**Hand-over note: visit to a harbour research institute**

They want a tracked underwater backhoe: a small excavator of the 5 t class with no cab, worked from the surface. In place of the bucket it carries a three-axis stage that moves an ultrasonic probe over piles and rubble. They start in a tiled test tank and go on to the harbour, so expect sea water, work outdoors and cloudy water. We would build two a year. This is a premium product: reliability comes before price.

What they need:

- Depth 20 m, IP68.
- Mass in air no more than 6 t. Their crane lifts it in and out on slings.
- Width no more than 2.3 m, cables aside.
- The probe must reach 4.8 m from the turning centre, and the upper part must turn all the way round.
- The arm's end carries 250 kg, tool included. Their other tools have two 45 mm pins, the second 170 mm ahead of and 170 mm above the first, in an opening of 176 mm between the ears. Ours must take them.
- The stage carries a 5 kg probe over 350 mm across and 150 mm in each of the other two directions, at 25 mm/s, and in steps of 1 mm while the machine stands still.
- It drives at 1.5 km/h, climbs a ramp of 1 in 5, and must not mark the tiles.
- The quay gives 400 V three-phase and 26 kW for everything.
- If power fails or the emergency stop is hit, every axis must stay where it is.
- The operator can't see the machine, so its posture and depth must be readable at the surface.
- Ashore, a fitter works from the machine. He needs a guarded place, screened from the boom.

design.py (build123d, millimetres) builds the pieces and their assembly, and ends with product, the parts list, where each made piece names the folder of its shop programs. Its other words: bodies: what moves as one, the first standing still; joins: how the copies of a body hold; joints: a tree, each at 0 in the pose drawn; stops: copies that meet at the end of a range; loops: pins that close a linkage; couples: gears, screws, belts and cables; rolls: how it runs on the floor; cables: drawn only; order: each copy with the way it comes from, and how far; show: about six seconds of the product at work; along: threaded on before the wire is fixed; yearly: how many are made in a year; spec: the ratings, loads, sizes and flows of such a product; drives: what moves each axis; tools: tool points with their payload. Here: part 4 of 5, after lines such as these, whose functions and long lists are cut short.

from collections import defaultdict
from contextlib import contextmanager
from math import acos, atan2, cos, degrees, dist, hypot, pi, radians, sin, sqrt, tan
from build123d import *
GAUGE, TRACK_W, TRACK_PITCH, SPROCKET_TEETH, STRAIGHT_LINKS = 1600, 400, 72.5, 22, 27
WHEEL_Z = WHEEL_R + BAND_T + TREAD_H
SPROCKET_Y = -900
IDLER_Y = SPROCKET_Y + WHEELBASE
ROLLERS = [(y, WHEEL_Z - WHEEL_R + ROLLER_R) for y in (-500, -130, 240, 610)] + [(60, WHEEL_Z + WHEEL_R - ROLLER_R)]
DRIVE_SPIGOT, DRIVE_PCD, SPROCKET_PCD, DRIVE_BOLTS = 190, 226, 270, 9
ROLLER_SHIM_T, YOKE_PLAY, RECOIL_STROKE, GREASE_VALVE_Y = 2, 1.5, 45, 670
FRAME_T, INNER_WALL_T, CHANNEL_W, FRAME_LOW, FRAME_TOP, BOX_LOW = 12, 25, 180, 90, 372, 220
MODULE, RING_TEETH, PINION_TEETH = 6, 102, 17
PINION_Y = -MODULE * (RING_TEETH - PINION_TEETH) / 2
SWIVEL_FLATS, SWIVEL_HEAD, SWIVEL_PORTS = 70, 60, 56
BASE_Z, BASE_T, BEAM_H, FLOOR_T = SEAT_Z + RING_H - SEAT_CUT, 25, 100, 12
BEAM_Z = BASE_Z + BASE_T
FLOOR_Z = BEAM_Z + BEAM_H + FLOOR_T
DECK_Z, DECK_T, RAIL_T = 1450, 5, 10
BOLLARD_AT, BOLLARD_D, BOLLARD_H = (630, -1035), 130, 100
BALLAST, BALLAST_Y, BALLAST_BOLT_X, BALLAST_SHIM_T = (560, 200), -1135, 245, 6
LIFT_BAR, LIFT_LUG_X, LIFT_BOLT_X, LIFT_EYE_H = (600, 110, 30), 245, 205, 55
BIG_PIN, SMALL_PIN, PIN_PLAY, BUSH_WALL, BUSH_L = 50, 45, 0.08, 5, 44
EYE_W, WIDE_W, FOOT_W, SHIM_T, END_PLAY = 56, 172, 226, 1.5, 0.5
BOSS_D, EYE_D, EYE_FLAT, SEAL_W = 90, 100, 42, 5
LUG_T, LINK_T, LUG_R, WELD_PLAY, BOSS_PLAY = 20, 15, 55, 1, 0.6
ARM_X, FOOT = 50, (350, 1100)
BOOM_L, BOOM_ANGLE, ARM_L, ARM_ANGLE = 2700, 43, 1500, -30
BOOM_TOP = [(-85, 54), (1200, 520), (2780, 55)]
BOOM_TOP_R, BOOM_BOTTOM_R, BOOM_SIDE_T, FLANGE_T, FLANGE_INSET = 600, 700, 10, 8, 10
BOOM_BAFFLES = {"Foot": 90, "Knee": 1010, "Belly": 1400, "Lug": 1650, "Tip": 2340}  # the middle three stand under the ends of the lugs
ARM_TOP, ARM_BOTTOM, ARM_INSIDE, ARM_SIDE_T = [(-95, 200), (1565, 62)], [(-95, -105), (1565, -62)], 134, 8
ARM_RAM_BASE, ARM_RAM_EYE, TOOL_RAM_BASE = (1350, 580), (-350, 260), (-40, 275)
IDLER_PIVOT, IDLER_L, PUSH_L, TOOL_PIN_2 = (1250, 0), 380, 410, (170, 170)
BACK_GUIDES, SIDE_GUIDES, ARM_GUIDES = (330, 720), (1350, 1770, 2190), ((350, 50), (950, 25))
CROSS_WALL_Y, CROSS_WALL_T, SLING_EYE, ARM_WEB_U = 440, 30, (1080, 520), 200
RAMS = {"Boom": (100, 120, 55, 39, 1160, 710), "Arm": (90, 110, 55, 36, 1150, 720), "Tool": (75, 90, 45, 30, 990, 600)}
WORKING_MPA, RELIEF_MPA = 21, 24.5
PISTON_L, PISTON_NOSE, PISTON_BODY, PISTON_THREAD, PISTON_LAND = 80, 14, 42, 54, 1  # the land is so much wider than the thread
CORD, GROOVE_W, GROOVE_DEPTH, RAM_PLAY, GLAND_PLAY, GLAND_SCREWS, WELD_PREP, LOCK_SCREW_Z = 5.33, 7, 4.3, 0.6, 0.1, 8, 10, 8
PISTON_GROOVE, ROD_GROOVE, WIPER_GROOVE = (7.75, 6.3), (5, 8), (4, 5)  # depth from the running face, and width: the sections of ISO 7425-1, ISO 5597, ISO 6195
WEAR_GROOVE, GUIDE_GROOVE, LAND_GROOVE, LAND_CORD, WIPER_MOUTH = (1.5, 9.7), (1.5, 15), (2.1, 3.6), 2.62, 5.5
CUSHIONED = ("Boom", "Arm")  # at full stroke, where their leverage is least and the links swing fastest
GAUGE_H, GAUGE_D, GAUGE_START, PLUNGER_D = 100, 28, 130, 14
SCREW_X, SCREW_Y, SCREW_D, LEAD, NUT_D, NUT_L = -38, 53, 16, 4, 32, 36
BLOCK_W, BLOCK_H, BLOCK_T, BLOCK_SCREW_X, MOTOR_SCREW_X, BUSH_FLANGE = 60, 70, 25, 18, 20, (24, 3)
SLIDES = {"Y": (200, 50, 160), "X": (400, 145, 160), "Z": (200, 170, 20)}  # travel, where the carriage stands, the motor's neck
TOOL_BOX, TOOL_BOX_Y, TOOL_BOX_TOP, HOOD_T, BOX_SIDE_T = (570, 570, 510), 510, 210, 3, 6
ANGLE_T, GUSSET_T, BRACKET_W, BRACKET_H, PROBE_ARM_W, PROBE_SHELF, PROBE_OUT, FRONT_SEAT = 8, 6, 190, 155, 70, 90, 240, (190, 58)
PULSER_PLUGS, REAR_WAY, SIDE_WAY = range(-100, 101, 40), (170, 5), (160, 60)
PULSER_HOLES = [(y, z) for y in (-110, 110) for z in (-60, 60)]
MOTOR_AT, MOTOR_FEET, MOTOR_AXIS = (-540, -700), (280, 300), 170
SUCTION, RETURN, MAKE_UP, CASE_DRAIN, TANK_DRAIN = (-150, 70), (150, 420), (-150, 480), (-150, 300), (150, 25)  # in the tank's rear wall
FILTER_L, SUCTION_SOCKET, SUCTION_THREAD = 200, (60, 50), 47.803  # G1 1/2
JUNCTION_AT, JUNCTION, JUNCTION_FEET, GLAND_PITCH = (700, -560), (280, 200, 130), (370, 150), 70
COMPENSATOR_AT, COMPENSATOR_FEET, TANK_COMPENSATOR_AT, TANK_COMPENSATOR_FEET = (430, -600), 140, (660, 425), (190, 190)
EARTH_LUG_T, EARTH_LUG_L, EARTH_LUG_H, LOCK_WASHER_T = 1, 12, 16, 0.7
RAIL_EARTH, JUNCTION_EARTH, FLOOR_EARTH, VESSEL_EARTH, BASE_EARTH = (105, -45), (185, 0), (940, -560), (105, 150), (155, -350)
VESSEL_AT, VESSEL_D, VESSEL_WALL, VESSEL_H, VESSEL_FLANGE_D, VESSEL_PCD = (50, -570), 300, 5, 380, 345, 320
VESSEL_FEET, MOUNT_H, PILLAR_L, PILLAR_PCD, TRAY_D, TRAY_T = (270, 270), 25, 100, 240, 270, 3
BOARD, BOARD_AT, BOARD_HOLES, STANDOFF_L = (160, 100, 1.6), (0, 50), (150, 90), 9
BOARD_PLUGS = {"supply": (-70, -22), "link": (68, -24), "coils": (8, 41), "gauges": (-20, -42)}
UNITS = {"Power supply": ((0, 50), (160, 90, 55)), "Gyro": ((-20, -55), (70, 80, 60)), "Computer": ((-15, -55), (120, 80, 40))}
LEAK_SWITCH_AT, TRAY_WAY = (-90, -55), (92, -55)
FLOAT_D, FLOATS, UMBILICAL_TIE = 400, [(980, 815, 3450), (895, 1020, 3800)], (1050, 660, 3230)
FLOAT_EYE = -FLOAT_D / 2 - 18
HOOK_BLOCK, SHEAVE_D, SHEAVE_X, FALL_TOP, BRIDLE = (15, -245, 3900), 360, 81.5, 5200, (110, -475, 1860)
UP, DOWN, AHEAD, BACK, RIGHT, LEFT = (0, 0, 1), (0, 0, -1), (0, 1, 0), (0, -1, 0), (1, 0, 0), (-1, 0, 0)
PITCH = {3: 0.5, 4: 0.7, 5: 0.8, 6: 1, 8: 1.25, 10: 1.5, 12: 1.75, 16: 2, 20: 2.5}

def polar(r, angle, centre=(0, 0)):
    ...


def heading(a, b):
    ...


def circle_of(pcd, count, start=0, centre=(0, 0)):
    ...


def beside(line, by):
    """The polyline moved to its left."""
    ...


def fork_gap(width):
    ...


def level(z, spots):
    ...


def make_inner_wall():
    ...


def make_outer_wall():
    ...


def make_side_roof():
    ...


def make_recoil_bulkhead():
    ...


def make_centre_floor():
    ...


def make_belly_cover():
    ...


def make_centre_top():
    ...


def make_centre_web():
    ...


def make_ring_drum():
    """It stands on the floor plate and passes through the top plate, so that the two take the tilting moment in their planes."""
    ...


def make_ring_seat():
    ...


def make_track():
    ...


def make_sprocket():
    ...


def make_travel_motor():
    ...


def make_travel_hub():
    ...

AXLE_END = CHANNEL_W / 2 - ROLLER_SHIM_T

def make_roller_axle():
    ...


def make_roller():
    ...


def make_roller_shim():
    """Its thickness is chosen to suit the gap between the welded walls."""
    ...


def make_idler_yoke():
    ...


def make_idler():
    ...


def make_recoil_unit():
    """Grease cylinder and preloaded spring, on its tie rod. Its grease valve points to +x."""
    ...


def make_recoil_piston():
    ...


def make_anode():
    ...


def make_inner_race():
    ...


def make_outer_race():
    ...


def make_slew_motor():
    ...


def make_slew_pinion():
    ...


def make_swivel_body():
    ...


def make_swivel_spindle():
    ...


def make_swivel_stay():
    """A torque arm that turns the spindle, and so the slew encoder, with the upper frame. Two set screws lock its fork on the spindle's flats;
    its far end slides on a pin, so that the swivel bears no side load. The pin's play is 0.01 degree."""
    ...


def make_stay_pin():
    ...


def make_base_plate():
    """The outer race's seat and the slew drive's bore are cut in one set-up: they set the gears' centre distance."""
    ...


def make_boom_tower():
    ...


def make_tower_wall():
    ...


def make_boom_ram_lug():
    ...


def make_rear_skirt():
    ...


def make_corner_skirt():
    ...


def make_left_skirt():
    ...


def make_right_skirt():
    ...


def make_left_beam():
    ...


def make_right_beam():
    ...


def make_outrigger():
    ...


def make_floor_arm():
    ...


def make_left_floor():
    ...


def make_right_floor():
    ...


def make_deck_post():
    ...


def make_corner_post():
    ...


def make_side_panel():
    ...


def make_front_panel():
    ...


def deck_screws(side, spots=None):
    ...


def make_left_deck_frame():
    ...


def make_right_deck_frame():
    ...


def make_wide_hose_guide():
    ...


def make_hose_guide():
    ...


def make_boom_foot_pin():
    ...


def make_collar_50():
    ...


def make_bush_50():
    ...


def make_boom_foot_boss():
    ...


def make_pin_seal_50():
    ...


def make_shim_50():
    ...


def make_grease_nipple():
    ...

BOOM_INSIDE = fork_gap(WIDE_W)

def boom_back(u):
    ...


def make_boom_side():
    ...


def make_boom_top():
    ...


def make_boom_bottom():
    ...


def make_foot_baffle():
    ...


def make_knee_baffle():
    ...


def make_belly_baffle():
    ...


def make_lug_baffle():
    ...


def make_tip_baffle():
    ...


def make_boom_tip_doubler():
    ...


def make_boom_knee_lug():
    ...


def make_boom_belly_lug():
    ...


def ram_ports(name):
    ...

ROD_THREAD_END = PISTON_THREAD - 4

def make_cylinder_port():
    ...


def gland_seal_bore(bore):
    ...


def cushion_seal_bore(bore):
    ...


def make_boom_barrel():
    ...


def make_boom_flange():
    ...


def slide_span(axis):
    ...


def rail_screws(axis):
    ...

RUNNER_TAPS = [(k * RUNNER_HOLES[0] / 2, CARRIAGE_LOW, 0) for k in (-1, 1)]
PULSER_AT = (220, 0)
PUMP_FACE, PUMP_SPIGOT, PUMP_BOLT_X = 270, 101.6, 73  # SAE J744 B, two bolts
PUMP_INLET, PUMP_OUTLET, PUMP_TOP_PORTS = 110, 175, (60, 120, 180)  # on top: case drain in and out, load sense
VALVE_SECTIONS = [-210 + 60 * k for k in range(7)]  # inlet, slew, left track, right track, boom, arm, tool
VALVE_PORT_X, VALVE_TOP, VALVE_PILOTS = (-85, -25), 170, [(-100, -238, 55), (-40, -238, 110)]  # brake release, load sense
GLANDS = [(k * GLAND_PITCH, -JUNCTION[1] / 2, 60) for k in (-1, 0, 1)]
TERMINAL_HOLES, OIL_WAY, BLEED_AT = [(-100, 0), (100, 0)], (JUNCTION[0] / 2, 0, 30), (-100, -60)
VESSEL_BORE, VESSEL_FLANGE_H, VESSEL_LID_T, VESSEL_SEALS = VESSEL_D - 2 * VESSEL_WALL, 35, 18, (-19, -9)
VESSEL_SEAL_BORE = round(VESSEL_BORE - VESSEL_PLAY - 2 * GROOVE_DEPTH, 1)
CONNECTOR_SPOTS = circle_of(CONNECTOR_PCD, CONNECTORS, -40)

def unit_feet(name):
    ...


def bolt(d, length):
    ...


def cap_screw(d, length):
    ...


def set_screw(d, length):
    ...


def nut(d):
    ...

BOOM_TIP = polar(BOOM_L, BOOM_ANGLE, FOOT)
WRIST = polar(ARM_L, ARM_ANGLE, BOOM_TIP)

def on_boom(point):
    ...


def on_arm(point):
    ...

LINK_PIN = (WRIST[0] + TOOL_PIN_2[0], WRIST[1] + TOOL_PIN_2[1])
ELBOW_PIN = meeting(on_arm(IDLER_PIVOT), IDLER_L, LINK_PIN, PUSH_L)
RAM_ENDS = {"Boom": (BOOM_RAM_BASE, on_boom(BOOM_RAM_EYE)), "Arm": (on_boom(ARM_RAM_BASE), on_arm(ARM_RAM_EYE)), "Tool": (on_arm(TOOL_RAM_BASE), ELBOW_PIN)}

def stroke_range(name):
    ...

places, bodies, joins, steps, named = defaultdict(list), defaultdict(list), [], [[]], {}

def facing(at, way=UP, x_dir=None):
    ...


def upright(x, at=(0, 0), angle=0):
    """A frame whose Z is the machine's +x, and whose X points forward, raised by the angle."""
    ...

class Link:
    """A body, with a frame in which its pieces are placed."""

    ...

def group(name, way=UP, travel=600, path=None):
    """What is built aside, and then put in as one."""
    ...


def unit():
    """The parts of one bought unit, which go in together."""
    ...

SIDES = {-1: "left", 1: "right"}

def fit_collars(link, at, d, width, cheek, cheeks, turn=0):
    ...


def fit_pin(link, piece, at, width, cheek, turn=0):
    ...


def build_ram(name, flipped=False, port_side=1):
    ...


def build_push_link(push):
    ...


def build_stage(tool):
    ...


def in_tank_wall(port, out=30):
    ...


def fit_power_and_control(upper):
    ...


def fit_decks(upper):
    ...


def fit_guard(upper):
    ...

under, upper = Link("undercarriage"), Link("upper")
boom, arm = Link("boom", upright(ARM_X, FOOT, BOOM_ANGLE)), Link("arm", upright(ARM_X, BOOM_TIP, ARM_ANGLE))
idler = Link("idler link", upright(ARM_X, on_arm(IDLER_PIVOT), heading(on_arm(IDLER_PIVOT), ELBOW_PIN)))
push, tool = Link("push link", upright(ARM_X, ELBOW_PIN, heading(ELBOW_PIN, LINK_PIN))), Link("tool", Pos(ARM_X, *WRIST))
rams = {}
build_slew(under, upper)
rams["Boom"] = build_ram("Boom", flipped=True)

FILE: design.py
rams["Arm"] = build_ram("Arm")
fit_pin(boom, "Cylinder pin", ARM_RAM_BASE, EYE_W, LUG_T, 20)
fit_pin(arm, "Cylinder pin", ARM_RAM_EYE, EYE_W, LUG_T, 90)
rams["Tool"] = build_ram("Tool", port_side=-1)
fit_pin(arm, "Tool cylinder pin", TOOL_RAM_BASE, EYE_W, LUG_T, 180)
with group("push link", push.way(RIGHT)):
    build_push_link(push)
for k in SIDES:
    with group(f"{SIDES[k]} idler link", (k, 0, 0), 200):
        link = idler.put("Idler link", Pos(0, 0, k * (fork_gap(WIDE_W) + LINK_T) / 2 - LINK_T / 2))
        for u in (0, IDLER_L):
            fit_collars(idler, (u, 0), SMALL_PIN, WIDE_W, LINK_T, [(k, link[0])])

for piece, u in (("Tool pin", 0), ("Elbow pin", IDLER_L)):
    fit_pin(idler, piece, (u, 0), WIDE_W, LINK_T)
with group("stage", AHEAD):
    tool_box, probe_arm = build_stage(tool)
for at in ((0, 0), TOOL_PIN_2):
    fit_pin(tool.at(upright(0)), "Tool pin", at, WIDE_W, LINK_T, 90)
motor, pump, tank, valve, junction = fit_power_and_control(upper)
fit_decks(upper)
fit_guard(upper)

HOOK = (HOOK_BLOCK[0], HOOK_BLOCK[1], HOOK_BLOCK[2] - 473)
TAIL_EYE = (BALLAST_Y, DECK_Z + LIFT_BAR[2] + LIFT_EYE_H)
lifting_points = [("upper", k, k * LIFT_LUG_X, TAIL_EYE) for k in SIDES] + [("boom", k, ARM_X + k * (fork_gap(EYE_W) + LUG_T) / 2, on_boom(SLING_EYE)) for k in SIDES]
shackles = []
for n, (body, k, x, at) in enumerate(lifting_points, 1):
    shackles.append(Link(f"shackle {n}", upright(x, at, heading(at, (BRIDLE if body == "upper" else HOOK)[1:]) - 90) * Rot(0, 90 - 90 * k, 0)))
    shackles[-1].put("Shackle", way=AHEAD)
    behind_the_screen = {"path": [[-75, 0, 0], [0, 0, 150], [60, 0, 0], [0, 0, 900]]}  # the guard's screen stands beside the boom's left lug
    shackles[-1].put("Shackle pin", travel=80, how=behind_the_screen if (body, k) == ("boom", -1) else None)
floats = [under.at(facing(at, way)) for at, way in zip(FLOATS, (Vector(FLOATS[0]) - Vector(UMBILICAL_TIE), (0.75, 0, 0.66)))]
for each in floats:
    each.put("Float", way=RIGHT)
with unit():
    hook_block = under.at(Pos(*HOOK_BLOCK))
    hook_block.put("Hook block")
    hook_block.put("Hook sheave", upright(-SHEAVE_X), upright(SHEAVE_X))


# ================================================================ Cables, hoses and ropes
#
# The surface console holds a main switch that can be locked off, the transformer, fuses, contactor, overload relay, insulation monitor and emergency stop
# The stop drops the pump contactor, the 300 V and the 48 V: the spools centre, the checks hold the cylinders and the disc brakes close.
#   400 V three-phase, 42 A    umbilical 1, 4 x 10 mm2, terminal block, pump motor; its earth core bonds the frame
#   300 V DC, 1.5 A            umbilical 2, terminal block, connector 1, power supply
#   Ethernet                   umbilical 3, connector 2, computer; RS-485 on to the valve driver. Its pairs are spliced in
#                              the junction box, and only its screen lands on the terminal block
#   24 V, 15 A (8 A at most)   power supply to the valve driver; through its relay and connector 3 to 12 proportional coils of 22 ohms,
#                              of which six carry 0.75 A at a time, and to the pilot enable coil, which also frees the slew brake
#   24 V, 0 V and 4-20 mA      valve driver, by three wires and a fuse each, to the slew encoder (4), boom, arm and tool gauges (5 to 7)
#                              and depth gauge
#   12 V, 3 A                  power supply to computer and gyro; the leak switch is an input of the computer
#   48 V, 20 A, and CAN        stage cable from the surface to the hub in the pulser, and on to the servos: X and Z 2.3 A,
#                              Y 3.8 A, twice that at peak; the probe's echo returns by the coaxial cable
# Oil: tank, pump (87 L/min), main valve, return filter; two hoses to each cylinder, to the slew motor, and through the
# swivel to each track. The working pressure frees the track brakes. Hoses and cables end without their fittings

HOSE, PALE, ROPE, WIRE, EARTH = "black rubber", "#d9d8a8 plastic", "#e4e0cc plastic", "#3a2a22 paint", "green plastic"
cables = []


def cable(d, finish, *stations):
    """At a station without a direction, the cable runs on smoothly."""
    points = [Vector(at) for _, at, _ in stations]
    chords = [(b - a).normalized() for a, b in zip(points, points[1:])]
    smooth = [[round(v, 4) for v in (a + b).normalized()] for a, b in zip(chords[:1] + chords, chords + chords[-1:])]
    cables.append({"d": d, "finish": finish, "through": [[body, at, way or usual] for (body, at, way), usual in zip(stations, smooth)]})


def run(link, *points):
    return [link.via(*p) for p in points]


def reverse(stations):
    return [[body, at, way and [-v for v in way]] for body, at, way in stations[::-1]]


def in_bundle(by, lift=0):
    return [(upper if k < 3 else under).via(*at, UMBILICAL[k][2] + lift) for k, at in enumerate(beside([p[:2] for p in UMBILICAL], by))]


def up_the_back(z, d):
    return run(boom, *[(u, boom_back(u) + 3 + d / 2, z, (*polar(1, heading(*BOOM_TOP[:2])), 0)) for u in BACK_GUIDES])


def along_the_side(k, drop, d):
    z, way = k * (BOOM_INSIDE / 2 + BOOM_SIDE_T + 3 + d / 2), (*polar(1, heading(*BOOM_TOP[1:])), 0)
    return run(boom, (960, boom_back(960) + 95 - drop, k * (65 + drop)), (1150, boom_back(1150) + 15 - drop, z + k * 25), *[(u, boom_back(u) - drop, z, way) for u in SIDE_GUIDES])


def behind_the_foot(z, more=0):
    """The crown of the loop that lets the boom go down."""
    return upper.via(ARM_X + z, 50 - more, 1370 + more, (0, 0.3, 1))


def into_port(name, n, k=1):
    x, z = ram_ports(name)[n], RAMS[name][1] / 2 + 30
    along = [(20, -45, k * (z + 95)), (x / 2, -25, k * (z + 85))] if n else []
    return run(rams[name], *along, (x - 90, 0, k * (z + 85), RIGHT), (x, 0, k * z, (0, 0, -k)))


def into_gauge(name, k=1):
    return run(rams[name], (GAUGE_START - 20, k * GAUGE_H, 0, RIGHT))


def from_valve(section, n):
    x, y = VALVE_PORT_X[n], VALVE_SECTIONS[section]
    return run(valve, (x, y, VALVE_TOP, UP), (x - 85 - 45 * n, y, VALVE_TOP + 85 + 45 * n, LEFT))


def from_connector(n, towards, height=130):
    x, y = CONNECTOR_SPOTS[n]
    return run(named["lid"], (x, y, VESSEL_LID_T + 55, UP), (*polar(70, towards, (x, y)), height, (*polar(1, towards), 0)))


def through_gland(k, side):
    return run(junction, *[(k * GLAND_PITCH, side * y, FRAME_T + GLANDS[0][2], (0, side, 0)) for y in (22, 145)])


# The umbilical, and the stage's two cables that are lashed to it
UMBILICAL = [(700, -850, 1440), (770, -690, 1720), (900, -330, 2060), (902, 74, 2600), (870, 350, 3020), (950, 560, 3190), UMBILICAL_TIE, (1455, 910, 3300), (2015, 1134, 3280), (2240, 1650, 3240), (2400, 2250, 3280)]
for k in (-1, 0, 1):
    cable(25, HOSE, *through_gland(k, -1), junction.via(55 * k, -300, 240, UP), *in_bundle(-30 * k))
arm_side = ARM_INSIDE / 2 + ARM_SIDE_T
pulser = Link("X carriage", places["Pulser"][0])
plugs = [pulser.via(x, 0, 125, DOWN) for x in PULSER_PLUGS]


def to_the_wrist(z, drop, d, n):
    guides = [(u, v + 45 - drop, arm_side + 3 + d / 2, RIGHT) for u, v in ARM_GUIDES]
    return [behind_the_foot(z), *up_the_back(z, d), *along_the_side(1, drop, d), boom.via(BOOM_L - 60, 50 - drop, 255), *run(arm, (110, 40 - drop, 240), *guides, (ARM_L - 160, -60 - drop, 210)),
            *run(tool, (290 + 15 * n, 60, 40), (190 + 15 * n, 260, 60 + 15 * n))]


def by_the_rear(n, x, z):
    """In at the back of the box, and round to one of the pulser's plugs."""
    at, y = (REAR_WAY[0] + x, REAR_WAY[1] + z), PULSER_AT[0] + PULSER_PLUGS[n]
    return [*run(tool_box, (at[0], -25, at[1], AHEAD), (at[0], 30, at[1], AHEAD), (40, y, PULSER_AT[1], LEFT)), plugs[n]]


cable(12, PALE, *in_bundle(-52)[:1:-1], *run(upper, (985, -400, 1780), (960, -470, 1560), (830, -300, 1480), (740, -40, 1485), (290, 60, 1480), (200, -40, 1360), (105, -10, 1280)),
      *to_the_wrist(43, 36, 12, 0), *by_the_rear(0, -10, 8))
cable(8, PALE, *in_bundle(-54, 16)[:2:-1], *run(upper, (945, -60, 2200), (900, 60, 1620), *[(*polar(135, a, (760, 130)), 1476) for a in (60, 140, 220)], (790, -160, 1474), (700, -260, 1474), (560, -150, 1476), (290, 40, 1475), (215, -60, 1330), (118, -20, 1262)),
      *to_the_wrist(56, 52, 8, 1), *by_the_rear(1, 8, 10))

# Stage servos and probe
motors = {axis: Link(on, places[f"{axis} motor"][0]) for axis, on in (("X", "Y carriage"), ("Y", "tool"), ("Z", "X carriage"))}
cable(8, HOSE, *run(motors["X"], (0, 40, -230, AHEAD), (0, 190, -190), (-30, 300, 50), (-40, 200, 330)), *by_the_rear(2, -10, -9))
cable(8, HOSE, *run(motors["Y"], (0, 43, -210, AHEAD), (-25, 150, -170), (-70, 280, 20), (-60, 220, 230)), *by_the_rear(3, 8, -9))
half_box = TOOL_BOX[0] / 2
for n, y, start in ((4, -6, run(motors["Z"], (0, 0, -142, DOWN), (-50, 10, -190), (-120, 25, -120))), (5, 6, run(probe_arm, (0, PROBE_OUT, PROBE_SHELF - 41, DOWN), (-25, PROBE_OUT - 35, -60), (-100, 70, -200)))):
    cable(8, HOSE, *start, *run(tool_box, (half_box + 15, SIDE_WAY[0] + y, SIDE_WAY[1], LEFT), (half_box - 30, SIDE_WAY[0] + y, SIDE_WAY[1], LEFT), (40, PULSER_AT[0] + PULSER_PLUGS[n], PULSER_AT[1], LEFT)), plugs[n])

# From the junction box, and from the vessel's lid
cable(25, HOSE, *through_gland(1, 1), *run(upper, (780, -320, 990, UP), (680, -420, 1250), (380, -720, 1340), (0, -830, 1330), (-300, -840, 1160)), motor.via(90, -140, 338, LEFT))
for n, k in ((0, -1), (1, 0)):
    cable(16, HOSE, *through_gland(k, 1), *run(upper, (630 + 70 * n, -345, 950, UP), (520 + 30 * n, -470 + 30 * n, 1190 + 20 * n)), *reverse(from_connector(n, 15)))
cable(14, HOSE, *from_connector(2, 40, 170), *run(upper, (420, -260, 1330), (690, -110, 1130)), valve.via(75, -140, 198, DOWN))
cable(8, HOSE, *from_connector(3, 90), *run(upper, (20, -200, 1230), (0, -20, 950)), upper.via(0, 0, BEAM_Z + SWIVEL_HEAD + 22, DOWN))
cable(8, HOSE, *from_connector(4, 100, 150), *run(upper, (-30, 0, 1200), (-10, 160, 900), (0, 300, 900), (40, 465, 960), (135, 560, 960), (150, 690, 850), (110, 690, 715), (ARM_X, 660, 725)), *into_gauge("Boom", -1))
cable(8, HOSE, *from_connector(5, 110, 170), *run(upper, (-170, -430, 1300), (-130, -280, 1270), (15, -225, 1380)), behind_the_foot(-20, 200), *up_the_back(-20, 8), *run(boom, (900, 520, -15), (1100, 690, 0), (1300, 710, 0)), *into_gauge("Arm"))
cable(8, HOSE, *from_connector(6, 100, 195), *run(upper, (160, -520, 1385), (225, -370, 1320), (135, -235, 1385)), behind_the_foot(75, 205), *up_the_back(66, 8), *along_the_side(1, 68, 8), boom.via(BOOM_L - 90, -50, 185),
      *run(arm, (-60, 130, 175), (-120, 330, 100), (-60, 400, 20)), *into_gauge("Tool"))

# Inside the vessel
vessel_lid, lower_tray, upper_tray = named["lid"], named["Lower tray"], named["Upper tray"]


def under_lid(spot):
    return vessel_lid.via(*spot, VESSEL_LID_T - 52, DOWN)


def on_board(plug, x=0, y=0):
    return upper_tray.via(BOARD_AT[0] + BOARD_PLUGS[plug][0] + x, BOARD_AT[1] + BOARD_PLUGS[plug][1] + y, TRAY_T + STANDOFF_L + BOARD[2] + 9, DOWN)


def at_unit(tray, name, y=0):
    at, size = UNITS[name]
    return tray.via(at[0] + size[0] / 2 + 8, at[1] + y, TRAY_T + 23, LEFT)


def down_the_way(x, y):
    return run(upper_tray, *[(TRAY_WAY[0] + x, TRAY_WAY[1] + y, z, DOWN) for z in (20, -12)])


cable(5, HOSE, under_lid(CONNECTOR_SPOTS[0]), *down_the_way(12, -6), lower_tray.via(106, 0, 55), lower_tray.via(112, 28, 32), at_unit(lower_tray, "Power supply", -10))
cable(4, HOSE, under_lid(CONNECTOR_SPOTS[1]), upper_tray.via(80, -30, 60), at_unit(upper_tray, "Computer", 14))
cable(8, HOSE, under_lid(CONNECTOR_SPOTS[2]), on_board("coils"))
for k, spot in enumerate([CONNECTOR_SPOTS[4], CONNECTOR_SPOTS[5], CONNECTOR_SPOTS[3], (0, 0), CONNECTOR_SPOTS[6]]):
    cable(3, HOSE, under_lid(spot), on_board("gauges", 11 * (k - 2)))
cable(5, "red plastic", *reverse([on_board("supply")]), upper_tray.via(10, -20, 85), *down_the_way(8, 8), lower_tray.via(105, 20, 62), lower_tray.via(122, 50, 42), at_unit(lower_tray, "Power supply", 2))
cable(3, PALE, *reverse([on_board("link")]), *run(upper_tray, (76, 0, 60), (78, -38, 45)), at_unit(upper_tray, "Computer", 6))
cable(3, "red plastic", *reverse([at_unit(upper_tray, "Computer", -2)]), *down_the_way(-2, 0)[1:], *run(lower_tray, (100, 15, 72), (125, 62, 48)), at_unit(lower_tray, "Power supply", 12))
cable(4, PALE, *reverse([at_unit(upper_tray, "Computer", -9)]), *down_the_way(-10, -8)[1:], at_unit(lower_tray, "Gyro"))
for k in SIDES:
    cable(2, PALE, *reverse([at_unit(upper_tray, "Computer", k - 15)]), *down_the_way(0, k - 15)[1:], *run(lower_tray, (20, k - 85, 75), (-65, k - 65, 72)), lower_tray.via(LEAK_SWITCH_AT[0], LEAK_SWITCH_AT[1] + k, 16, DOWN))

# Oil: suction, pressure, return and compensation
into_tank = lambda port, out=30: tank.via(*in_tank_wall(port, out), AHEAD)
cable(52, HOSE, *reverse([into_tank(SUCTION)]), *run(upper, (445, 300, 865), (400, 0, 860), (330, -250, 950), (180, -330, 1110), (-110, -325, 1110)), pump.via(86, 0, PUMP_INLET, LEFT))
cable(28, HOSE, pump.via(86, 0, PUMP_OUTLET, RIGHT), *run(upper, (-110, -260, 1130), (200, -240, 1170), (470, -165, 1080)), valve.via(VALVE_PORT_X[0], -210, VALVE_TOP, DOWN))
cable(28, HOSE, *run(valve, (VALVE_PORT_X[1], -210, VALVE_TOP, UP), (30, -110, 400), (140, 140, FRAME_T + RETURN[1])), into_tank(RETURN, 30 + FILTER_L))
cable(8, HOSE, *run(upper, (*COMPENSATOR_AT, FLOOR_Z + 300, UP), (470, -625, 1125), (515, -640, 1040), (505, -615, 900), (495, -575, 845)), junction.via(-OIL_WAY[0] - 24, 0, FRAME_T + OIL_WAY[2], RIGHT))
cable(22, HOSE, *run(upper, (*TANK_COMPENSATOR_AT, FLOOR_Z + 440, UP), (655, 345, 1335), (590, 235, 1340), (500, 290, 1310), (505, 420, 1283)), into_tank(MAKE_UP))

# Oil: load sense, the slew brake's release, and the case drains from the tracks through swivel, slew motor and pump to the tank
slew_port = lambda x, y, way: upper.via(x, PINION_Y + y, BEAM_Z + 348, way)
pump_top = [pump.via(0, -95, z, AHEAD) for z in PUMP_TOP_PORTS]
from_pilots = [valve.via(x, y - 20, z, BACK) for x, y, z in VALVE_PILOTS]
cable(10, HOSE, from_pilots[1], *run(upper, (570, -270, 960), (430, -210, 1170), (200, -195, 1205), (-110, -225, 1180), (-450, -248, 1170)), pump_top[2])
cable(10, HOSE, from_pilots[0], *run(upper, (490, -265, 830), (330, -180, 830), (150, -130, 900), (45, -115, 990)), slew_port(25, 75, BACK))
for k in SIDES:
    cable(12, HOSE, *run(under, ((GAUGE / 2 - 150) * k, SPROCKET_Y + 85, WHEEL_Z, AHEAD), (560 * k, -605, WHEEL_Z), (345 * k, -570, 296), (176 * k, -440, 296, AHEAD), (176 * k, -370, 296, AHEAD),
                         (60 * k, -170, 342), (18 * k, -70, BOX_LOW + FRAME_T + 118, AHEAD)))
cable(12, HOSE, *run(upper, (0, -34, BEAM_Z + SWIVEL_HEAD + 22, UP), (-15, -70, 880), (-24, -110, 990)), slew_port(-25, 75, BACK))
cable(12, HOSE, slew_port(-80, -35, LEFT), *run(upper, (-200, -385, 1030), (-350, -400, 1130), (-480, -380, 1150)), pump_top[0])
cable(16, HOSE, *reverse([pump_top[1]]), *run(upper, (-420, -305, 1220), (-100, -290, 1215), (250, -290, 1225), (450, -80, 1240), (500, 300, 1140)), into_tank(CASE_DRAIN))

# Earth: the umbilical's earth core to the junction box, and straps from there and from the vessel to the frame
earth = lambda link, at, z, way: link.via(at[0], at[1] + EARTH_LUG_L, z + EARTH_LUG_H, way)
cable(5, EARTH, junction.via(RAIL_EARTH[0] - 33, 0, 2 * FRAME_T + 72, UP), *run(junction, (90, -18, 122), (RAIL_EARTH[0], RAIL_EARTH[1] + EARTH_LUG_L, 90, DOWN)), earth(junction, RAIL_EARTH, 2 * FRAME_T, DOWN))
cable(6, EARTH, earth(junction, JUNCTION_EARTH, FRAME_T, UP), junction.via(JUNCTION_EARTH[0] + 28, EARTH_LUG_L, 60, RIGHT), earth(upper, FLOOR_EARTH, FLOOR_Z, DOWN))
vessel_earth = (VESSEL_AT[0] + VESSEL_EARTH[0], VESSEL_AT[1] + VESSEL_EARTH[1])
cable(6, EARTH, earth(upper, vessel_earth, BEAM_Z + MOUNT_H + LUG_T, UP), upper.via(BASE_EARTH[0], BASE_EARTH[1] - 24, 775, AHEAD), earth(upper, BASE_EARTH, BEAM_Z, DOWN))

# Oil: the six services
swivel_ports = circle_of(SWIVEL_PORTS, 4, 45)
TO_BOOM_RAM = ([(330, 210, 990), (270, 400, 800)], [(330, 240, 1040), (320, 430, 890), (305, 650, 810), (275, 850, 880)])  # the rod end's hose hangs in a loop, which lets the cylinder swing down
for n in (0, 1):
    cable(20, HOSE, *from_valve(1, n), upper.via(300, -130 - 25 * n, 1040 + 20 * n), upper.via(80, PINION_Y + 25 - 50 * n, BEAM_Z + 348, LEFT))
    for section, (x, y) in ((2, swivel_ports[3 - n]), (3, swivel_ports[n])):
        cable(20, HOSE, *from_valve(section, n), upper.via(200, 1.5 * y, 1010 + 45 * n), upper.via(x, y, BEAM_Z + SWIVEL_HEAD + 22, DOWN))
    for k in SIDES:
        z = WHEEL_Z + 4 + 15 * (2 * n - 1)
        cable(20, HOSE, *run(under, (18 * k, -70, BOX_LOW + FRAME_T + 50 + 35 * n, BACK), (150 * k, -370, z, BACK), (150 * k, -440, z, BACK), (330 * k, -610, z), (510 * k, -630, WHEEL_Z + 50 * n - 25),
                             ((GAUGE / 2 - 190) * k, SPROCKET_Y + 85, WHEEL_Z + 50 * n - 25, BACK)))
    cable(22, HOSE, *from_valve(4, n), *run(upper, *TO_BOOM_RAM[n]), *into_port("Boom", n)[n:])
    cable(22, HOSE, *from_valve(5, n), upper.via(250, 70, 1160 + 45 * n), behind_the_foot(23 * n), *up_the_back(23 * n, 22), *run(boom, (950, 520 - 25 * n, 110 + 30 * n), (1180, 590 - 40 * n, 165 + 15 * n)), *into_port("Arm", n))
    cable(22, HOSE, *from_valve(6, n), upper.via(250, 150, 1100 + 35 * n), upper.via(70 - 20 * n, -10 - 25 * n, 1150 + 25 * n), behind_the_foot(-41 - 23 * n), *up_the_back(-41 - 23 * n, 22), *along_the_side(-1, 40 + 26 * n, 22),
          boom.via(BOOM_L - 110, 40 - 30 * n, -170 - 20 * n), arm.via(-150 - 20 * n, 150, -175 - 15 * n), *into_port("Tool", n, -1))

along = Vector(UMBILICAL[7]) - Vector(UMBILICAL[5])
tie = under.at(facing(UMBILICAL_TIE, along, along.cross(Vector(UP))))
for each, lift, rise in zip(floats, (0, 14), (run(tie, (-72, 0, -30), (0, -26, -15), (80, 0, 0), (25, 30, 8)), run(under, (880, 620, 3260), (740, 770, 3420)))):
    cable(12, ROPE, upper.via(BOLLARD_AT[0], BOLLARD_AT[1] + BOLLARD_D / 2 - 15, DECK_Z + 25 + lift, AHEAD), *in_bundle(52, lift)[1:6], *rise, each.via(0, 0, FLOAT_EYE - 22, UP))
in_the_hook = lambda k, y: hook_block.via(k * 21, y, HOOK[2] - HOOK_BLOCK[2] - 22, (-k, 0, 0.3))
for (body, k, _, _), shackle in zip(lifting_points, shackles):
    bow = Vector(shackle.point(0, 94, 0))
    if body == "boom":
        cable(14, ROPE, shackle.via(0, 94, 0, AHEAD), in_the_hook(k, 8))
    else:  # the tail's two legs, each with a spliced eye, meet on one pendant
        throat = bow + (Vector(BRIDLE) - bow) * 0.4
        cable(14, ROPE, *run(shackle, (0, 94, 0, AHEAD)), upper.via(*((bow + throat) / 2 + Vector(-22, 0, 0))), upper.via(*throat), upper.via(*BRIDLE))
        cable(14, ROPE, *run(shackle, (0, 94, 0, AHEAD)), upper.via(*((bow + throat) / 2 + Vector(22, 0, 0))), upper.via(*throat))
cable(14, ROPE, upper.via(*BRIDLE), upper.via(BRIDLE[0] - 30, HOOK[1] - 60, BRIDLE[2] + 600), in_the_hook(1, -8))
for k, d, turns, back in ((4, 6, 1, 0), (6, 12, 4, 70), (8, 6, 1, 0)):  # the lashings that hold the umbilical's strands together
    along = Vector(UMBILICAL[k + 1]) - Vector(UMBILICAL[k - 1])
    lashing = under.at(facing(UMBILICAL[k], along, along.cross(Vector(UP))))
    cable(d, ROPE, *run(lashing, *[((64 + d) * cos(radians(a)), (28 + 2.5 * d) * sin(radians(a)), (d + 1) * (a / 360 - turns / 2) - back) for a in range(0, 360 * turns + 1, 45)]))
for k in SIDES:
    r = SHEAVE_D / 2 - 18
    cable(16, WIRE, *run(hook_block, (k * SHEAVE_X, -r, FALL_TOP - HOOK_BLOCK[2], DOWN), *[(k * SHEAVE_X, *polar(r, a), (0, *polar(1, a + 90))) for a in range(180, 361, 45)], (k * SHEAVE_X, r, FALL_TOP - HOOK_BLOCK[2], UP)))
tag_x, tag_y = deck_screws(-1)[0]
cable(12, ROPE, *run(upper, (tag_x - 15, tag_y, DECK_Z + 22, RIGHT), (tag_x + 15, tag_y, DECK_Z + 22, RIGHT), (460, -1235, 1470), (1200, -1010, 1500), (2060, -590, 1700), (2900, -270, 2000)))


# ================================================================ Joints and drives


def hinge(name, on, moves, at, axis=RIGHT, **more):
    return {"name": name, "type": "hinge", "on": on, "moves": moves, "at": list(at), "axis": list(axis), **more}


joints = [
    hinge("slew", "undercarriage", "upper", (0, 0, BASE_Z), UP, range=[-180, 180]),  # the ring has no stop; the computer ends the turn, to spare the umbilical
    hinge("slew pinion", "upper", "slew pinion", (0, PINION_Y, BASE_Z), UP),
    hinge("boom", "upper", "boom", (ARM_X, *FOOT)),  # its stroke turns it from -80 to 40
    hinge("arm", "boom", "arm", (ARM_X, *BOOM_TIP)),  # from -67 to 49
    hinge("tool", "arm", "tool", (ARM_X, *WRIST)),  # from -114 to 51
    hinge("idler link", "arm", "idler link", (ARM_X, *on_arm(IDLER_PIVOT))),
    hinge("push link", "idler link", "push link", (ARM_X, *ELBOW_PIN)),
]
loops = [{"between": ["push link", "tool"], "at": [ARM_X, *LINK_PIN], "axis": list(RIGHT)}]
couples = [{"follows": "slew pinion", "drive": "slew", "ratio": -RING_TEETH / PINION_TEETH, "between": ["Slew pinion-1", "Inner race-1"]}]
# As on any backhoe, the strokes let the tool reach the machine itself. The computer keeps it clear, from the stroke gauges and the slew encoder:
# with the arm beyond -20 the tool stops at -70, and beyond -40 at -45; the arm passes -50 only with the boom above 20;
# and with the house slewed over 15 degrees the boom stops at -58.
# By the gyro's tilt it also stops any move that would take the overturning side past three quarters of the holding side.
drives = [{"joint": "slew", "by": ["Slew motor-1", "Slew pinion-1"], "rated": 9000, "peak": 11000, "speed": 48, "brake": True}]
stops = []

# Each cylinder is rated by its pull, at the pump's pressure and at that of the port reliefs.
# It has no brake of its own: the load-holding checks in the main valve hold it
for name, on, moved, speed in (("Boom", "upper", "boom", 140), ("Arm", "boom", "arm", 220), ("Tool", "arm", "idler link", 200)):
    low, (base, end), area = name.lower(), RAM_ENDS[name], pi / 4 * (RAMS[name][0] ** 2 - RAMS[name][2] ** 2)
    joints += [hinge(f"{low} barrel", on, f"{low} barrel", (ARM_X, *base)),
               {"name": f"{low} stroke", "type": "slide", "on": f"{low} barrel", "moves": f"{low} rod", "at": [ARM_X, *base], "axis": rams[name].way(RIGHT), "range": stroke_range(name)}]
    loops.append({"between": [f"{low} rod", moved], "at": [ARM_X, *end], "axis": list(RIGHT)})
    stops += [{"joint": f"{low} stroke", "at": at, "between": [f"{name} piston-1", f"{name} {part}-1"]} for at, part in zip(stroke_range(name), ("cap", "gland"))]
    drives.append({"joint": f"{low} stroke", "by": [f"{name} barrel-1", f"{name} piston-1"], "rated": round(area * WORKING_MPA, -3), "peak": round(area * RELIEF_MPA, -3), "speed": speed, "brake": True})

for n, (k, side) in enumerate(SIDES.items(), 1):
    x = k * GAUGE / 2
    joints += [hinge(f"{side} track", "undercarriage", f"{side} sprocket", (x, SPROCKET_Y, WHEEL_Z)), hinge(f"{side} idler", f"{side} yoke", f"{side} idler", (x, IDLER_Y, WHEEL_Z))]
    adjuster = [f"Recoil piston-{n}", f"Recoil unit-{n}"]
    joints.insert(-1, {"name": f"{side} recoil", "type": "slide", "on": "undercarriage", "moves": f"{side} yoke", "at": [x, IDLER_Y, WHEEL_Z], "axis": list(AHEAD), "range": [-RECOIL_STROKE, 0], "holds_by": adjuster})
    stops += [{"joint": f"{side} recoil", "at": -RECOIL_STROKE, "between": adjuster}, {"joint": f"{side} recoil", "at": 0, "between": [f"Idler-{n}", f"Track-{n}"]}]
    joints += [hinge(f"{side} roller {m}", "undercarriage", f"{side} roller {m}", (x, *at)) for m, at in enumerate(ROLLERS, 1)]
    couples.append({"follows": f"{side} idler", "drive": f"{side} track", "between": [f"Idler-{n}", f"Sprocket-{n}"], "belt": f"Track-{n}"})
    drives.append({"joint": f"{side} track", "by": [f"Travel motor-{n}", f"Travel hub-{n}"], "rated": 4000, "peak": 5000, "speed": 125, "brake": True})

# A Tr16x4 screw in acetal gives 330 N for each N m when it runs worst, and locks itself. Y carries the whole stage, 700 N, when the tool points down.
STAGE_TORQUE, SCREW_THRUST = {"Y": 3.1, "X": 1.9, "Z": 1.9}, 330
for axis, on, way in (("Y", "tool", AHEAD), ("X", "Y carriage", RIGHT), ("Z", "X carriage", DOWN)):
    (travel, start, _), at, (slider, *blocks) = SLIDES[axis], list(places[f"{axis} screw"][0].position), named[axis]
    joints += [{"name": f"stage {axis}", "type": "slide", "on": on, "moves": f"{axis} carriage", "at": at, "axis": list(way), "range": [-start, travel - start]}, hinge(f"{axis} screw", on, f"{axis} screw", at, way)]
    stops += [{"joint": f"stage {axis}", "at": end, "between": [slider, each]} for end, each in zip((-start, travel - start), blocks)]
    couples.append({"follows": f"{axis} screw", "drive": f"stage {axis}", "ratio": -360 / LEAD, "between": [f"{axis} screw-1", named[axis + " nut"]]})
    drives.append({"joint": f"stage {axis}", "by": [f"{axis} motor-1", f"{axis} screw-1"], "rated": round(SCREW_THRUST * STAGE_TORQUE[axis], -1), "peak": round(2 * SCREW_THRUST * STAGE_TORQUE[axis], -1), "speed": 30, "brake": False})

joints += [hinge(f"shackle {n}", body, f"shackle {n}", (x, *at), slack=True) for n, (body, _, x, at) in enumerate(lifting_points, 1)]

# ================================================================ Pieces

ORANGE, BLACK, STAINLESS, SILVER = "#e08a12 paint", "#26292b paint", "stainless steel", "aluminium"
S355, S235, SS316, AL6061, AL5052 = "structural steel S355", "mild steel S235", "stainless steel 316", "aluminium 6061-T6", "aluminium 5052-H32"
pieces = {}


def made(material, finish, *names):
    pieces.update({name: {"folder": name.lower().replace(" ", "_"), "material": material, "finish": finish} for name in names})


def bought(name, what, finish, material=None, kg=None, **more):
    pieces[name] = {"bought": what, "finish": finish, **({"material": material} if material else {}), **({"grams": round(1000 * kg)} if kg else {}), **more}


def thread(d, start, end, male=False, pitch=None):
    return {"male": male, "d": d, "pitch": pitch or PITCH[d], "from": list(start), "to": list(end)}


def tapped(d, depth, spots, way=DOWN):
    return [thread(d, s, [a + depth * b for a, b in zip(s, way)]) for s in spots]


made(S355, BLACK, "Centre floor", "Centre web", "Centre top", "Ring drum", "Ring seat", "Inner wall", "Outer wall", "Side roof", "Recoil bulkhead", "Belly cover")
made(S355, ORANGE, "Base plate", "Tower wall", "Boom ram lug", "Boom tower", "Lifting bar", "Lifting lug", "Umbilical bollard", "Collar 50", "Collar 45", "Eye 50", "Eye 45",
     "Boom side", "Boom top", "Boom bottom", *[f"{name} baffle" for name in BOOM_BAFFLES], "Boom foot boss", "Boom tip doubler", "Boom knee lug", "Boom belly lug",
     "Arm side", "Arm top", "Arm bottom", "Arm boss", "Tool boss", "Link boss", "Arm web", "Arm head plate", "Idler link", "Push link plate", "Cylinder port", "Tank port", "Suction socket", "Cover bracket 55", "Cover bracket 45", "Cover seat")
made(S235, ORANGE, "Left beam", "Right beam", "Rear skirt", "Corner skirt", "Left skirt", "Right skirt", "Outrigger", "Floor arm", "Left floor", "Right floor", "Deck post", "Corner post",
     "Left deck frame", "Right deck frame", "Side panel", "Front panel", "Rear shell", "Left deck", "Right deck", "Tank lid", "Valve lid", "Tank lid rim", "Valve lid rim", "Lid handle",
     "Guard hoop", "Guard bar", "Guard foot", "Guard shield", "Hose guide", "Wide hose guide", "Long cover", "Short cover", "Tank bottom", "Tank front wall", "Tank rear wall", "Tank top", "Manhole ring", "Manhole cover")
made(S235, BLACK, "Ballast", "Ballast shim")
made("alloy steel 42CrMo4", "chrome", "Boom foot pin", "Boom tip pin", "Cylinder pin", "Tool cylinder pin", "Tool pin", "Elbow pin")
made("phosphor bronze", "bronze", "Bush 50", "Bush 45")
made(SS316, STAINLESS, "Shim 50", "Shim 45", "Roller shim", "Swivel stay", "Bay rim", "Bay bar", "Tool ear", "Stage base", "Tool loop", "Loop bar", "Loop post", "Lid sleeve",
     "Junction bottom", "Terminal rail", "Junction wall", "Junction flange", "Junction clamp", "Vessel bottom", "Vessel tube", "Vessel flange", "Vessel lid")
made(AL6061, SILVER, "Slide block", "Carriage", "Cross carriage", "Cross bed")
made(AL5052, SILVER, "Z pad", "Bracket gusset", "Probe gusset", "Box bracket", "Box hood", "Box left side", "Box right side", "Box spine", "Box handle", "Probe arm", "Lower tray", "Upper tray")
made("rubber NBR", "black rubber", "Floor mat", "Junction gasket", "Manhole gasket")
made("acetal (POM)", "white plastic", "Lead nut")
pieces["Lead nut"]["threads"] = [thread(SCREW_D, (-NUT_D / 2, 0, 0), (NUT_D / 2, 0, 0), pitch=LEAD)]
made("acrylic", "clear", "Junction lid")
made("FR4", "green plastic", "Valve driver board")

# Where S355 meets 316 (the collars on the tool's ears), the filler is 309L. The rods are quenched and tempered bar, welded with preheat, and
# chromed over nickel for the sea; the longest buckles at 430 kN, over twice what the reliefs let it push.
for name, (bore, _, rod_d, thread_d, _, stroke) in RAMS.items():
    made(S355, ORANGE, *[f"{name} {part}" for part in ("barrel", "cap", "flange", "gauge saddle")])
    made("ductile iron", ORANGE, f"{name} gland")
    made("ductile iron", "steel", f"{name} piston")
    made("alloy steel 42CrMo4", "chrome", f"{name} rod")
    pieces[f"{name} rod"]["threads"] = [thread(thread_d, (0, 0, 3), (0, 0, ROD_THREAD_END), True, 2)]
    pieces[f"{name} piston"]["threads"] = [thread(thread_d, (0, 0, 0), (0, 0, PISTON_THREAD), pitch=2)]
    what = f"magnetostrictive stroke gauge {stroke} mm ({name.lower()} position encoder), IP68, 24 V, 4-20 mA"
    bought(f"{name} gauge", what, STAINLESS, SS316, 2.2)
    bought(f"{name} gauge plunger", what, STAINLESS, SS316, 0.6, threads=[thread(10, (0, 0, 0), (0, 0, 28), True)])
    bought(f"Gland seal {bore}", f"ORING {gland_seal_bore(bore)}x{CORD}", "black rubber", "rubber NBR")  # 90 Shore A
    if name in CUSHIONED:
        bought(f"Cushion seal {bore}", f"ORING {cushion_seal_bore(bore)}x{CORD}", "black rubber", "rubber NBR")  # 90 Shore A
    bought(f"Land seal {thread_d}", f"ORING {thread_d}x{LAND_CORD}", "black rubber", "rubber NBR")  # 90 Shore A
    bought(f"Wear ring {bore}", f"fabric guide strip {WEAR_GROOVE[0]} x {WEAR_GROOVE[1]}, cut as a wear ring for bore {bore}", "brown plastic", "phenolic laminate", flexible=True)
    bought(f"Rod guide {rod_d}", f"fabric guide strip {GUIDE_GROOVE[0]} x {GUIDE_GROOVE[1]}, cut as a guide ring for rod {rod_d}", "brown plastic", "phenolic laminate", flexible=True)
    bought(f"Piston seal {bore}", f"double-acting piston seal for bore {bore}, 40 MPa", "blue rubber", "rubber polyurethane")
    bought(f"Rod seal {rod_d}", f"U-cup rod lip seal {rod_d} x {rod_d + 2 * ROD_GROOVE[0]} x 8, 40 MPa", "blue rubber", "rubber polyurethane")
    bought(f"Wiper {rod_d}", f"rod wiper lip seal {rod_d} x {rod_d + 2 * WIPER_GROOVE[0]}", "blue rubber", "rubber polyurethane")

bought("Track", "steel-corded rubber track 400 x 72.5 x 76", "black rubber", "rubber NR", 240)
bought("Sprocket", "track sprocket, 22 teeth, pitch 72.5", BLACK, "cast steel", 18)
TRAVEL = "hydraulic track drive 4300 N m at 21 MPa: piston motor 32 cm3, planetary gearbox and spring-applied disc brake"  # 50:1
bought("Travel motor", TRAVEL, BLACK, "ductile iron", 36, threads=tapped(12, 22, level(-CHANNEL_W / 2, circle_of(DRIVE_PCD, DRIVE_BOLTS)), UP))
bought("Travel hub", TRAVEL, BLACK, "ductile iron", 32, threads=tapped(12, 24, level(-16, circle_of(SPROCKET_PCD, DRIVE_BOLTS))))
bought("Roller axle", "sealed track roller 120", BLACK, "steel C45", 1.5, threads=[t for k in SIDES for t in tapped(16, 30, [(0, 0, k * AXLE_END)], (0, 0, -k))])
bought("Roller", "sealed track roller 120", BLACK, "steel C45", 6)
bought("Idler yoke", "sealed front idler 476 with sliding yoke", BLACK, "cast steel", 16, threads=tapped(12, 24, [(-290, 0, z) for z in (-72, 72)], RIGHT))
bought("Idler", "sealed front idler 476 with sliding yoke", BLACK, "cast steel", 40)
RECOIL = "track adjuster: grease cylinder with its valve, and a spring preloaded to 30 kN"
bought("Recoil unit", RECOIL, BLACK, "steel C45", 18, threads=[thread(20, (0, 0, -5), (0, 0, -45), True)])
bought("Recoil piston", RECOIL, BLACK, "steel C45", 2)
bought("Anode", "zinc anode 2 kg with cast-in strap", "zinc", "zinc", 2.2)
bought("Disc anode", "zinc disc anode 70 x 25 with cast-in washer", "zinc", "zinc", 0.6)
SLEW_RING = "four-point ball slewing bearing 850, sealed, inner gear module 6, 102 teeth"
bought("Inner race", SLEW_RING, "blackened steel", "alloy steel 42CrMo4", 60)
bought("Outer race", SLEW_RING, "blackened steel", "alloy steel 42CrMo4", 68)
SLEW = "hydraulic slew drive 1700 N m at 21 MPa: piston motor 28 cm3, planetary gearbox and spring-applied disc brake"  # 20:1
bought("Slew motor", SLEW, BLACK, "ductile iron", 45)
bought("Slew pinion", SLEW, "blackened steel", "case-hardening steel 16MnCr5", 5.5)
SWIVEL = "hydraulic centre swivel, 6 ways, with absolute slew encoder"
bought("Swivel body", SWIVEL, BLACK, "ductile iron", 14)
bought("Swivel spindle", SWIVEL, "steel", "steel C45", 12)
bought("Stay pin", "shoulder screw ISO 7379 12 x 16, M10", STAINLESS, SS316, threads=[thread(10, (0, 0, 0), (0, 0, -16), True)])
for d in (BIG_PIN, SMALL_PIN):
    bought(f"Pin seal {d}", f"wiper lip seal {d} x {d + 2 * BUSH_WALL} x {SEAL_W}", "black rubber", "rubber NBR")
bought("Grease nipple", "grease nipple DIN 71412 A M10x1", STAINLESS, SS316, threads=[thread(10, (0, 0, 0), (0, 0, -6), True, 1)])
bought("Shackle", "dee shackle 3.25 t", "zinc steel", "steel C45", threads=[thread(20, (0, 0, -11), (0, 0, -32))])
bought("Shackle pin", "screw pin M20 for a dee shackle", "zinc steel", "steel C45", threads=[thread(20, (0, 0, -11), (0, 0, -32), True)])
bought("Eye bolt", "eye bolt DIN 580 M10", STAINLESS, SS316, threads=[thread(10, (0, 0, 0), (0, 0, -17), True)])
bought("Filler plug", "screw plug G1 with bonded seal", STAINLESS, SS316, threads=[thread(33.249, (0, 0, 0), (0, 0, -12), True, 2.309)])
bought("Tank plug", "screw plug G1/2 with bonded seal", STAINLESS, SS316, threads=[thread(20.955, (0, 0, 0), (0, 0, -12), True, 1.814)])
bought("Return filter", "in-line return filter G1, 100 L/min, with bypass and bonded seal", BLACK, "ductile iron", 2.5, threads=[thread(33.249, (0, 0, 0), (0, 0, -14), True, 2.309)])
bought("Suction strainer", "suction strainer G1 1/2, 125 um, 130 L/min", STAINLESS, SS316, 0.5, threads=[thread(SUCTION_THREAD, (0, 0, 0), (0, 0, -18), True, 2.309)])
bought("Bleed screw", "plastic bleed screw M10x1 with sealing ring", "white plastic", "acetal (POM)", threads=[thread(10, (0, 0, 0), (0, 0, -10), True, 1)])
for name, what in (("Drain plug", "screw plug M10x1 with bonded seal"), ("Hose nipple", "hose nipple M10x1 with bonded seal")):
    bought(name, what, STAINLESS, SS316, threads=[thread(10, (0, 0, 0), (0, 0, -8), True, 1)])
bought("Pump motor", "oil-filled submersible induction motor 400 V 22 kW, 1450 rpm, SAE B flange", "#3c4a52 paint", "cast iron", 175,
       threads=tapped(12, 26, [(k * PUMP_BOLT_X, PUMP_FACE, MOTOR_AXIS) for k in SIDES], BACK))
bought("Pump", "load-sensing piston pump 63 cm3, 25 MPa, with a 21 kW power limiter, SAE B flange", BLACK, "ductile iron", 23)

bought("Main valve", "six-section proportional valve 110 L/min with load-holding checks, reliefs and oil-filled 24 V pilot pack, coils 22 ohm 0.75 A", "#3c4a52 paint", "ductile iron", 62)
bought("Compensator", "spring compensator 1.5 L, 0.5 bar", "black plastic", "acetal (POM)", 3)
bought("Tank compensator", "spring compensator 10 L, 0.5 bar", "black plastic", "acetal (POM)", 12)  # the rods take 4.4 L, and 40 K of warming 3.2 L
bought("Terminal block", "terminal block 7 ways, 690 V 76 A", "grey plastic", "PA6 V0", 0.4)
for d in (25, 16):
    bought(f"Cable gland {d}", f"cable gland M32x1.5 with O-ring, IP68, for cable of {d} mm", STAINLESS, SS316, threads=[thread(32, (0, 0, 0), (0, 0, -10), True, 1.5)])
bought("Earth lug", "crimp ring terminal M6, upright, 10 mm2", "zinc steel", "copper")
bought("Lock washer", "serrated lock washer DIN 6798 A M6", STAINLESS, SS316)
bought("Gland nut", "lock nut M32x1.5 for a cable gland", STAINLESS, SS316, threads=[thread(32, (0, 0, 0), (0, 0, 5), pitch=1.5)])
bought("Rubber mount", "rubber mount 40 x 25, M10", "black rubber", "rubber CR", 0.08, threads=[thread(10, (0, 0, 0), (0, 0, -18), True), *tapped(10, 13, [(0, 0, MOUNT_H)])])
bought("Vessel seal", f"ORING {VESSEL_SEAL_BORE}x{CORD}", "black rubber", "rubber NBR")
bought("Connector", "wet-mate bulkhead connector M16, 16 ways, keyed, with its plug", "black rubber", SS316, 0.15, threads=[thread(16, (0, 0, 0), (0, 0, -20), True)])
bought("Depth gauge", "depth sensor 0-20 m, 24 V, 4-20 mA, M16", STAINLESS, SS316, 0.2, threads=[thread(16, (0, 0, 0), (0, 0, -20), True)])
bought("Pillar", "hexagon spacer M6 x 100, male and female", STAINLESS, SS316, threads=[thread(6, (0, 0, 0), (0, 0, -9), True), *tapped(6, 16, [(0, 0, PILLAR_L)])])
for name, what, finish, kg in (("Power supply", "power supply 400 W, 24 V 15 A, with a 12 V output and backup, for 300 V DC", SILVER, 1.1), ("Gyro", "attitude and heading gyro 12 V 1.5 W, RS-422", "black paint", 0.6),
                               ("Computer", "fanless computer 12 V 8 W, Ethernet and RS-485", SILVER, 0.5)):
    bought(name, what, finish, AL6061, kg, threads=tapped(4, 9, level(0, unit_feet(name)), UP))
bought("Leak switch", "float switch M8, 24 V", "white plastic", "PP", 0.03, threads=[thread(8, (0, 0, 0), (0, 0, 16), True)])
bought("Board standoff", f"STANDOFF M3x{STANDOFF_L + TRAY_T}", STAINLESS)
for axis in SLIDES:
    what = f"potted servo motor 48 V, {STAGE_TORQUE[axis]} N m at 450 rpm, with driver, absolute encoder and lead screw Tr16x4, {axis} length"
    bought(f"{axis} motor", what, STAINLESS if axis == "Z" else "#c9cf62 plastic", SS316, 2.5, threads=tapped(6, 12, [(k * MOTOR_SCREW_X, 0, 0) for k in SIDES]))
    bought(f"{axis} screw", what, STAINLESS, SS316, threads=[thread(SCREW_D, (0, 0, 0.5), (0, 0, BLOCK_T + slide_span(axis) - 0.5), True, LEAD)])
for size, axis in (("Short", "Y"), ("Long", "X")):
    what = f"stainless profile rail size 25, {slide_span(axis)} long, tapped from below, with two short sealed ball blocks"
    bought(f"{size} rail", what, STAINLESS, "stainless steel 420", threads=tapped(6, 12, [(0, 0, z) for z in rail_screws(axis)], AHEAD))
    bought(f"{size} rail block", what, STAINLESS, "stainless steel 420", 0.3, threads=tapped(6, 9, RUNNER_TAPS, BACK))
bought("Screw bush", "flanged polymer plain bush 12 x 18 x 20", "yellow plastic", "acetal (POM)")
bought("Pulser", "ultrasonic pulser and stage hub in a sealed case, 48 V 10 W", "black paint", AL6061, 4.5, threads=tapped(8, 20, level(0, PULSER_HOLES), UP))
bought("Probe", "focused ultrasonic immersion probe, M20 stem", STAINLESS, SS316, 0.6, threads=[thread(20, (0, 0, 0), (0, 0, -32), True)])
bought("Rear grommet", "rubber grommet 50 x 3", "black rubber", "rubber EPDM")
bought("Side grommet", "rubber grommet 32 x 6", "black rubber", "rubber EPDM")
bought("Tube plug", "rubber plug for tube 40 x 2, vented", "white rubber", "rubber EPDM")
bought("Float", "trawl float 400", "#ff8a14 plastic", "ABS", 6)
bought("Hook block", "crane hook block 10 t, four falls", "#f0d800 paint", S355, 70, prop=True)
bought("Hook sheave", "crane hook block 10 t, four falls", "blackened steel", "cast steel", 15, prop=True)

STANDARDS = {"Bolt": "ISO4017", "Cap screw": "ISO4762", "Set screw": "ISO4026", "Nut": "ISO4032", "Lock nut": "ISO7040"}
# From M12 up, and in the cylinders' glands, screws are class 10.9 in zinc flake; the rest are A4-70. All go in with thread lock,
# except the earth screws, the anodes' bolts, and those in aluminium, which go in with a paste that keeps the water out of their threads.
for name in places:
    kind, _, size = name.rpartition(" ")
    if kind in STANDARDS:
        strong = kind != "Nut" and (int(size[1:].partition("x")[0]) >= 12 or size == "M10x45")
        bought(name, f"{STANDARDS[kind]} {size}", *(("zinc steel", "alloy steel 42CrMo4") if strong else (STAINLESS, SS316)))


def copies(name, piece):
    return [piece.moved(place) for place in places[name]]


if __name__ == "__main__":
    assembly = Compound(children=[
        *copies("Centre floor", make_centre_floor()),  # Centre floor
        *copies("Ring drum", make_ring_drum()),  # Ring drum
        *copies("Centre web", make_centre_web()),  # Centre web
        *copies("Centre top", make_centre_top()),  # Centre top
        *copies("Ring seat", make_ring_seat()),  # Ring seat
        *copies("Inner wall", make_inner_wall()),  # Inner wall
        *copies("Side roof", make_side_roof()),  # Side roof
        *copies("Recoil bulkhead", make_recoil_bulkhead()),  # Recoil bulkhead
        *copies("Outer wall", make_outer_wall()),  # Outer wall
        *copies("Roller axle", make_roller_axle()),  # Roller axle
        *copies("Roller", make_roller()),  # Roller
        *copies("Roller shim", make_roller_shim()),  # Roller shim
        *copies("Bolt M16x35", bolt(16, 35)),  # Bolt M16x35
        *copies("Bolt M16x50", bolt(16, 50)),  # Bolt M16x50
        *copies("Idler yoke", make_idler_yoke()),  # Idler yoke
        *copies("Idler", make_idler()),  # Idler
        *copies("Recoil unit", make_recoil_unit()),  # Recoil unit
        *copies("Recoil piston", make_recoil_piston()),  # Recoil piston
        *copies("Bolt M12x30", bolt(12, 30)),  # Bolt M12x30
        *copies("Nut M20", nut(20)),  # Nut M20
        *copies("Travel motor", make_travel_motor()),  # Travel motor
        *copies("Travel hub", make_travel_hub()),  # Travel hub
        *copies("Bolt M12x45", bolt(12, 45)),  # Bolt M12x45
        *copies("Sprocket", make_sprocket()),  # Sprocket
        *copies("Bolt M12x40", bolt(12, 40)),  # Bolt M12x40
        *copies("Anode", make_anode()),  # Anode
        *copies("Bolt M10x20", bolt(10, 20)),  # Bolt M10x20
        *copies("Track", make_track()),  # Track
        *copies("Swivel body", make_swivel_body()),  # Swivel body
        *copies("Swivel spindle", make_swivel_spindle()),  # Swivel spindle
        *copies("Belly cover", make_belly_cover()),  # Belly cover
        *copies("Bolt M10x16", bolt(10, 16)),  # Bolt M10x16
        *copies("Inner race", make_inner_race()),  # Inner race
        *copies("Outer race", make_outer_race()),  # Outer race
        *copies("Cap screw M16x70", cap_screw(16, 70)),  # Cap screw M16x70
        *copies("Base plate", make_base_plate()),  # Base plate
        *copies("Tower wall", make_tower_wall()),  # Tower wall
        *copies("Boom ram lug", make_boom_ram_lug()),  # Boom ram lug
        *copies("Collar 50", make_collar_50()),  # Collar 50
        *copies("Boom tower", make_boom_tower()),  # Boom tower
        *copies("Left beam", make_left_beam()),  # Left beam
        *copies("Right beam", make_right_beam()),  # Right beam
        *copies("Rear skirt", make_rear_skirt()),  # Rear skirt
        *copies("Floor arm", make_floor_arm()),  # Floor arm
        *copies("Corner skirt", make_corner_skirt()),  # Corner skirt
        *copies("Left skirt", make_left_skirt()),  # Left skirt
        *copies("Outrigger", make_outrigger()),  # Outrigger
        *copies("Left floor", make_left_floor()),  # Left floor
        *copies("Deck post", make_deck_post()),  # Deck post
        *copies("Corner post", make_corner_post()),  # Corner post
        *copies("Left deck frame", make_left_deck_frame()),  # Left deck frame
        *copies("Right skirt", make_right_skirt()),  # Right skirt
        *copies("Right floor", make_right_floor()),  # Right floor
        *copies("Right deck frame", make_right_deck_frame()),  # Right deck frame
        *copies("Side panel", make_side_panel()),  # Side panel
        *copies("Front panel", make_front_panel()),  # Front panel
        *copies("Bolt M16x90", bolt(16, 90)),  # Bolt M16x90
        *copies("Swivel stay", make_swivel_stay()),  # Swivel stay
        *copies("Stay pin", make_stay_pin()),  # Stay pin
        *copies("Set screw M8x25", set_screw(8, 25)),  # Set screw M8x25
        *copies("Slew motor", make_slew_motor()),  # Slew motor
        *copies("Slew pinion", make_slew_pinion()),  # Slew pinion
        *copies("Boom side", make_boom_side()),  # Boom side
        *copies("Boom bottom", make_boom_bottom()),  # Boom bottom
        *copies("Boom top", make_boom_top()),  # Boom top
        *copies("Foot baffle", make_foot_baffle()),  # Foot baffle
        *copies("Knee baffle", make_knee_baffle()),  # Knee baffle
        *copies("Belly baffle", make_belly_baffle()),  # Belly baffle
        *copies("Lug baffle", make_lug_baffle()),  # Lug baffle
        *copies("Tip baffle", make_tip_baffle()),  # Tip baffle
        *copies("Boom foot boss", make_boom_foot_boss()),  # Boom foot boss
        *copies("Boom tip doubler", make_boom_tip_doubler()),  # Boom tip doubler
        *copies("Boom knee lug", make_boom_knee_lug()),  # Boom knee lug
        *copies("Boom belly lug", make_boom_belly_lug()),  # Boom belly lug
        *copies("Wide hose guide", make_wide_hose_guide()),  # Wide hose guide
        *copies("Hose guide", make_hose_guide()),  # Hose guide
        *copies("Bush 50", make_bush_50()),  # Bush 50
        *copies("Pin seal 50", make_pin_seal_50()),  # Pin seal 50
        *copies("Shim 50", make_shim_50()),  # Shim 50
        *copies("Boom foot pin", make_boom_foot_pin()),  # Boom foot pin
        *copies("Bolt M10x100", bolt(10, 100)),  # Bolt M10x100
        *copies("Lock nut M10", nut(10)),  # Lock nut M10
        *copies("Grease nipple", make_grease_nipple()),  # Grease nipple
        *copies("Boom barrel", make_boom_barrel()),  # Boom barrel
        *copies("Boom flange", make_boom_flange()),  # Boom flange
        *copies("Cylinder port", make_cylinder_port()),  # Cylinder port
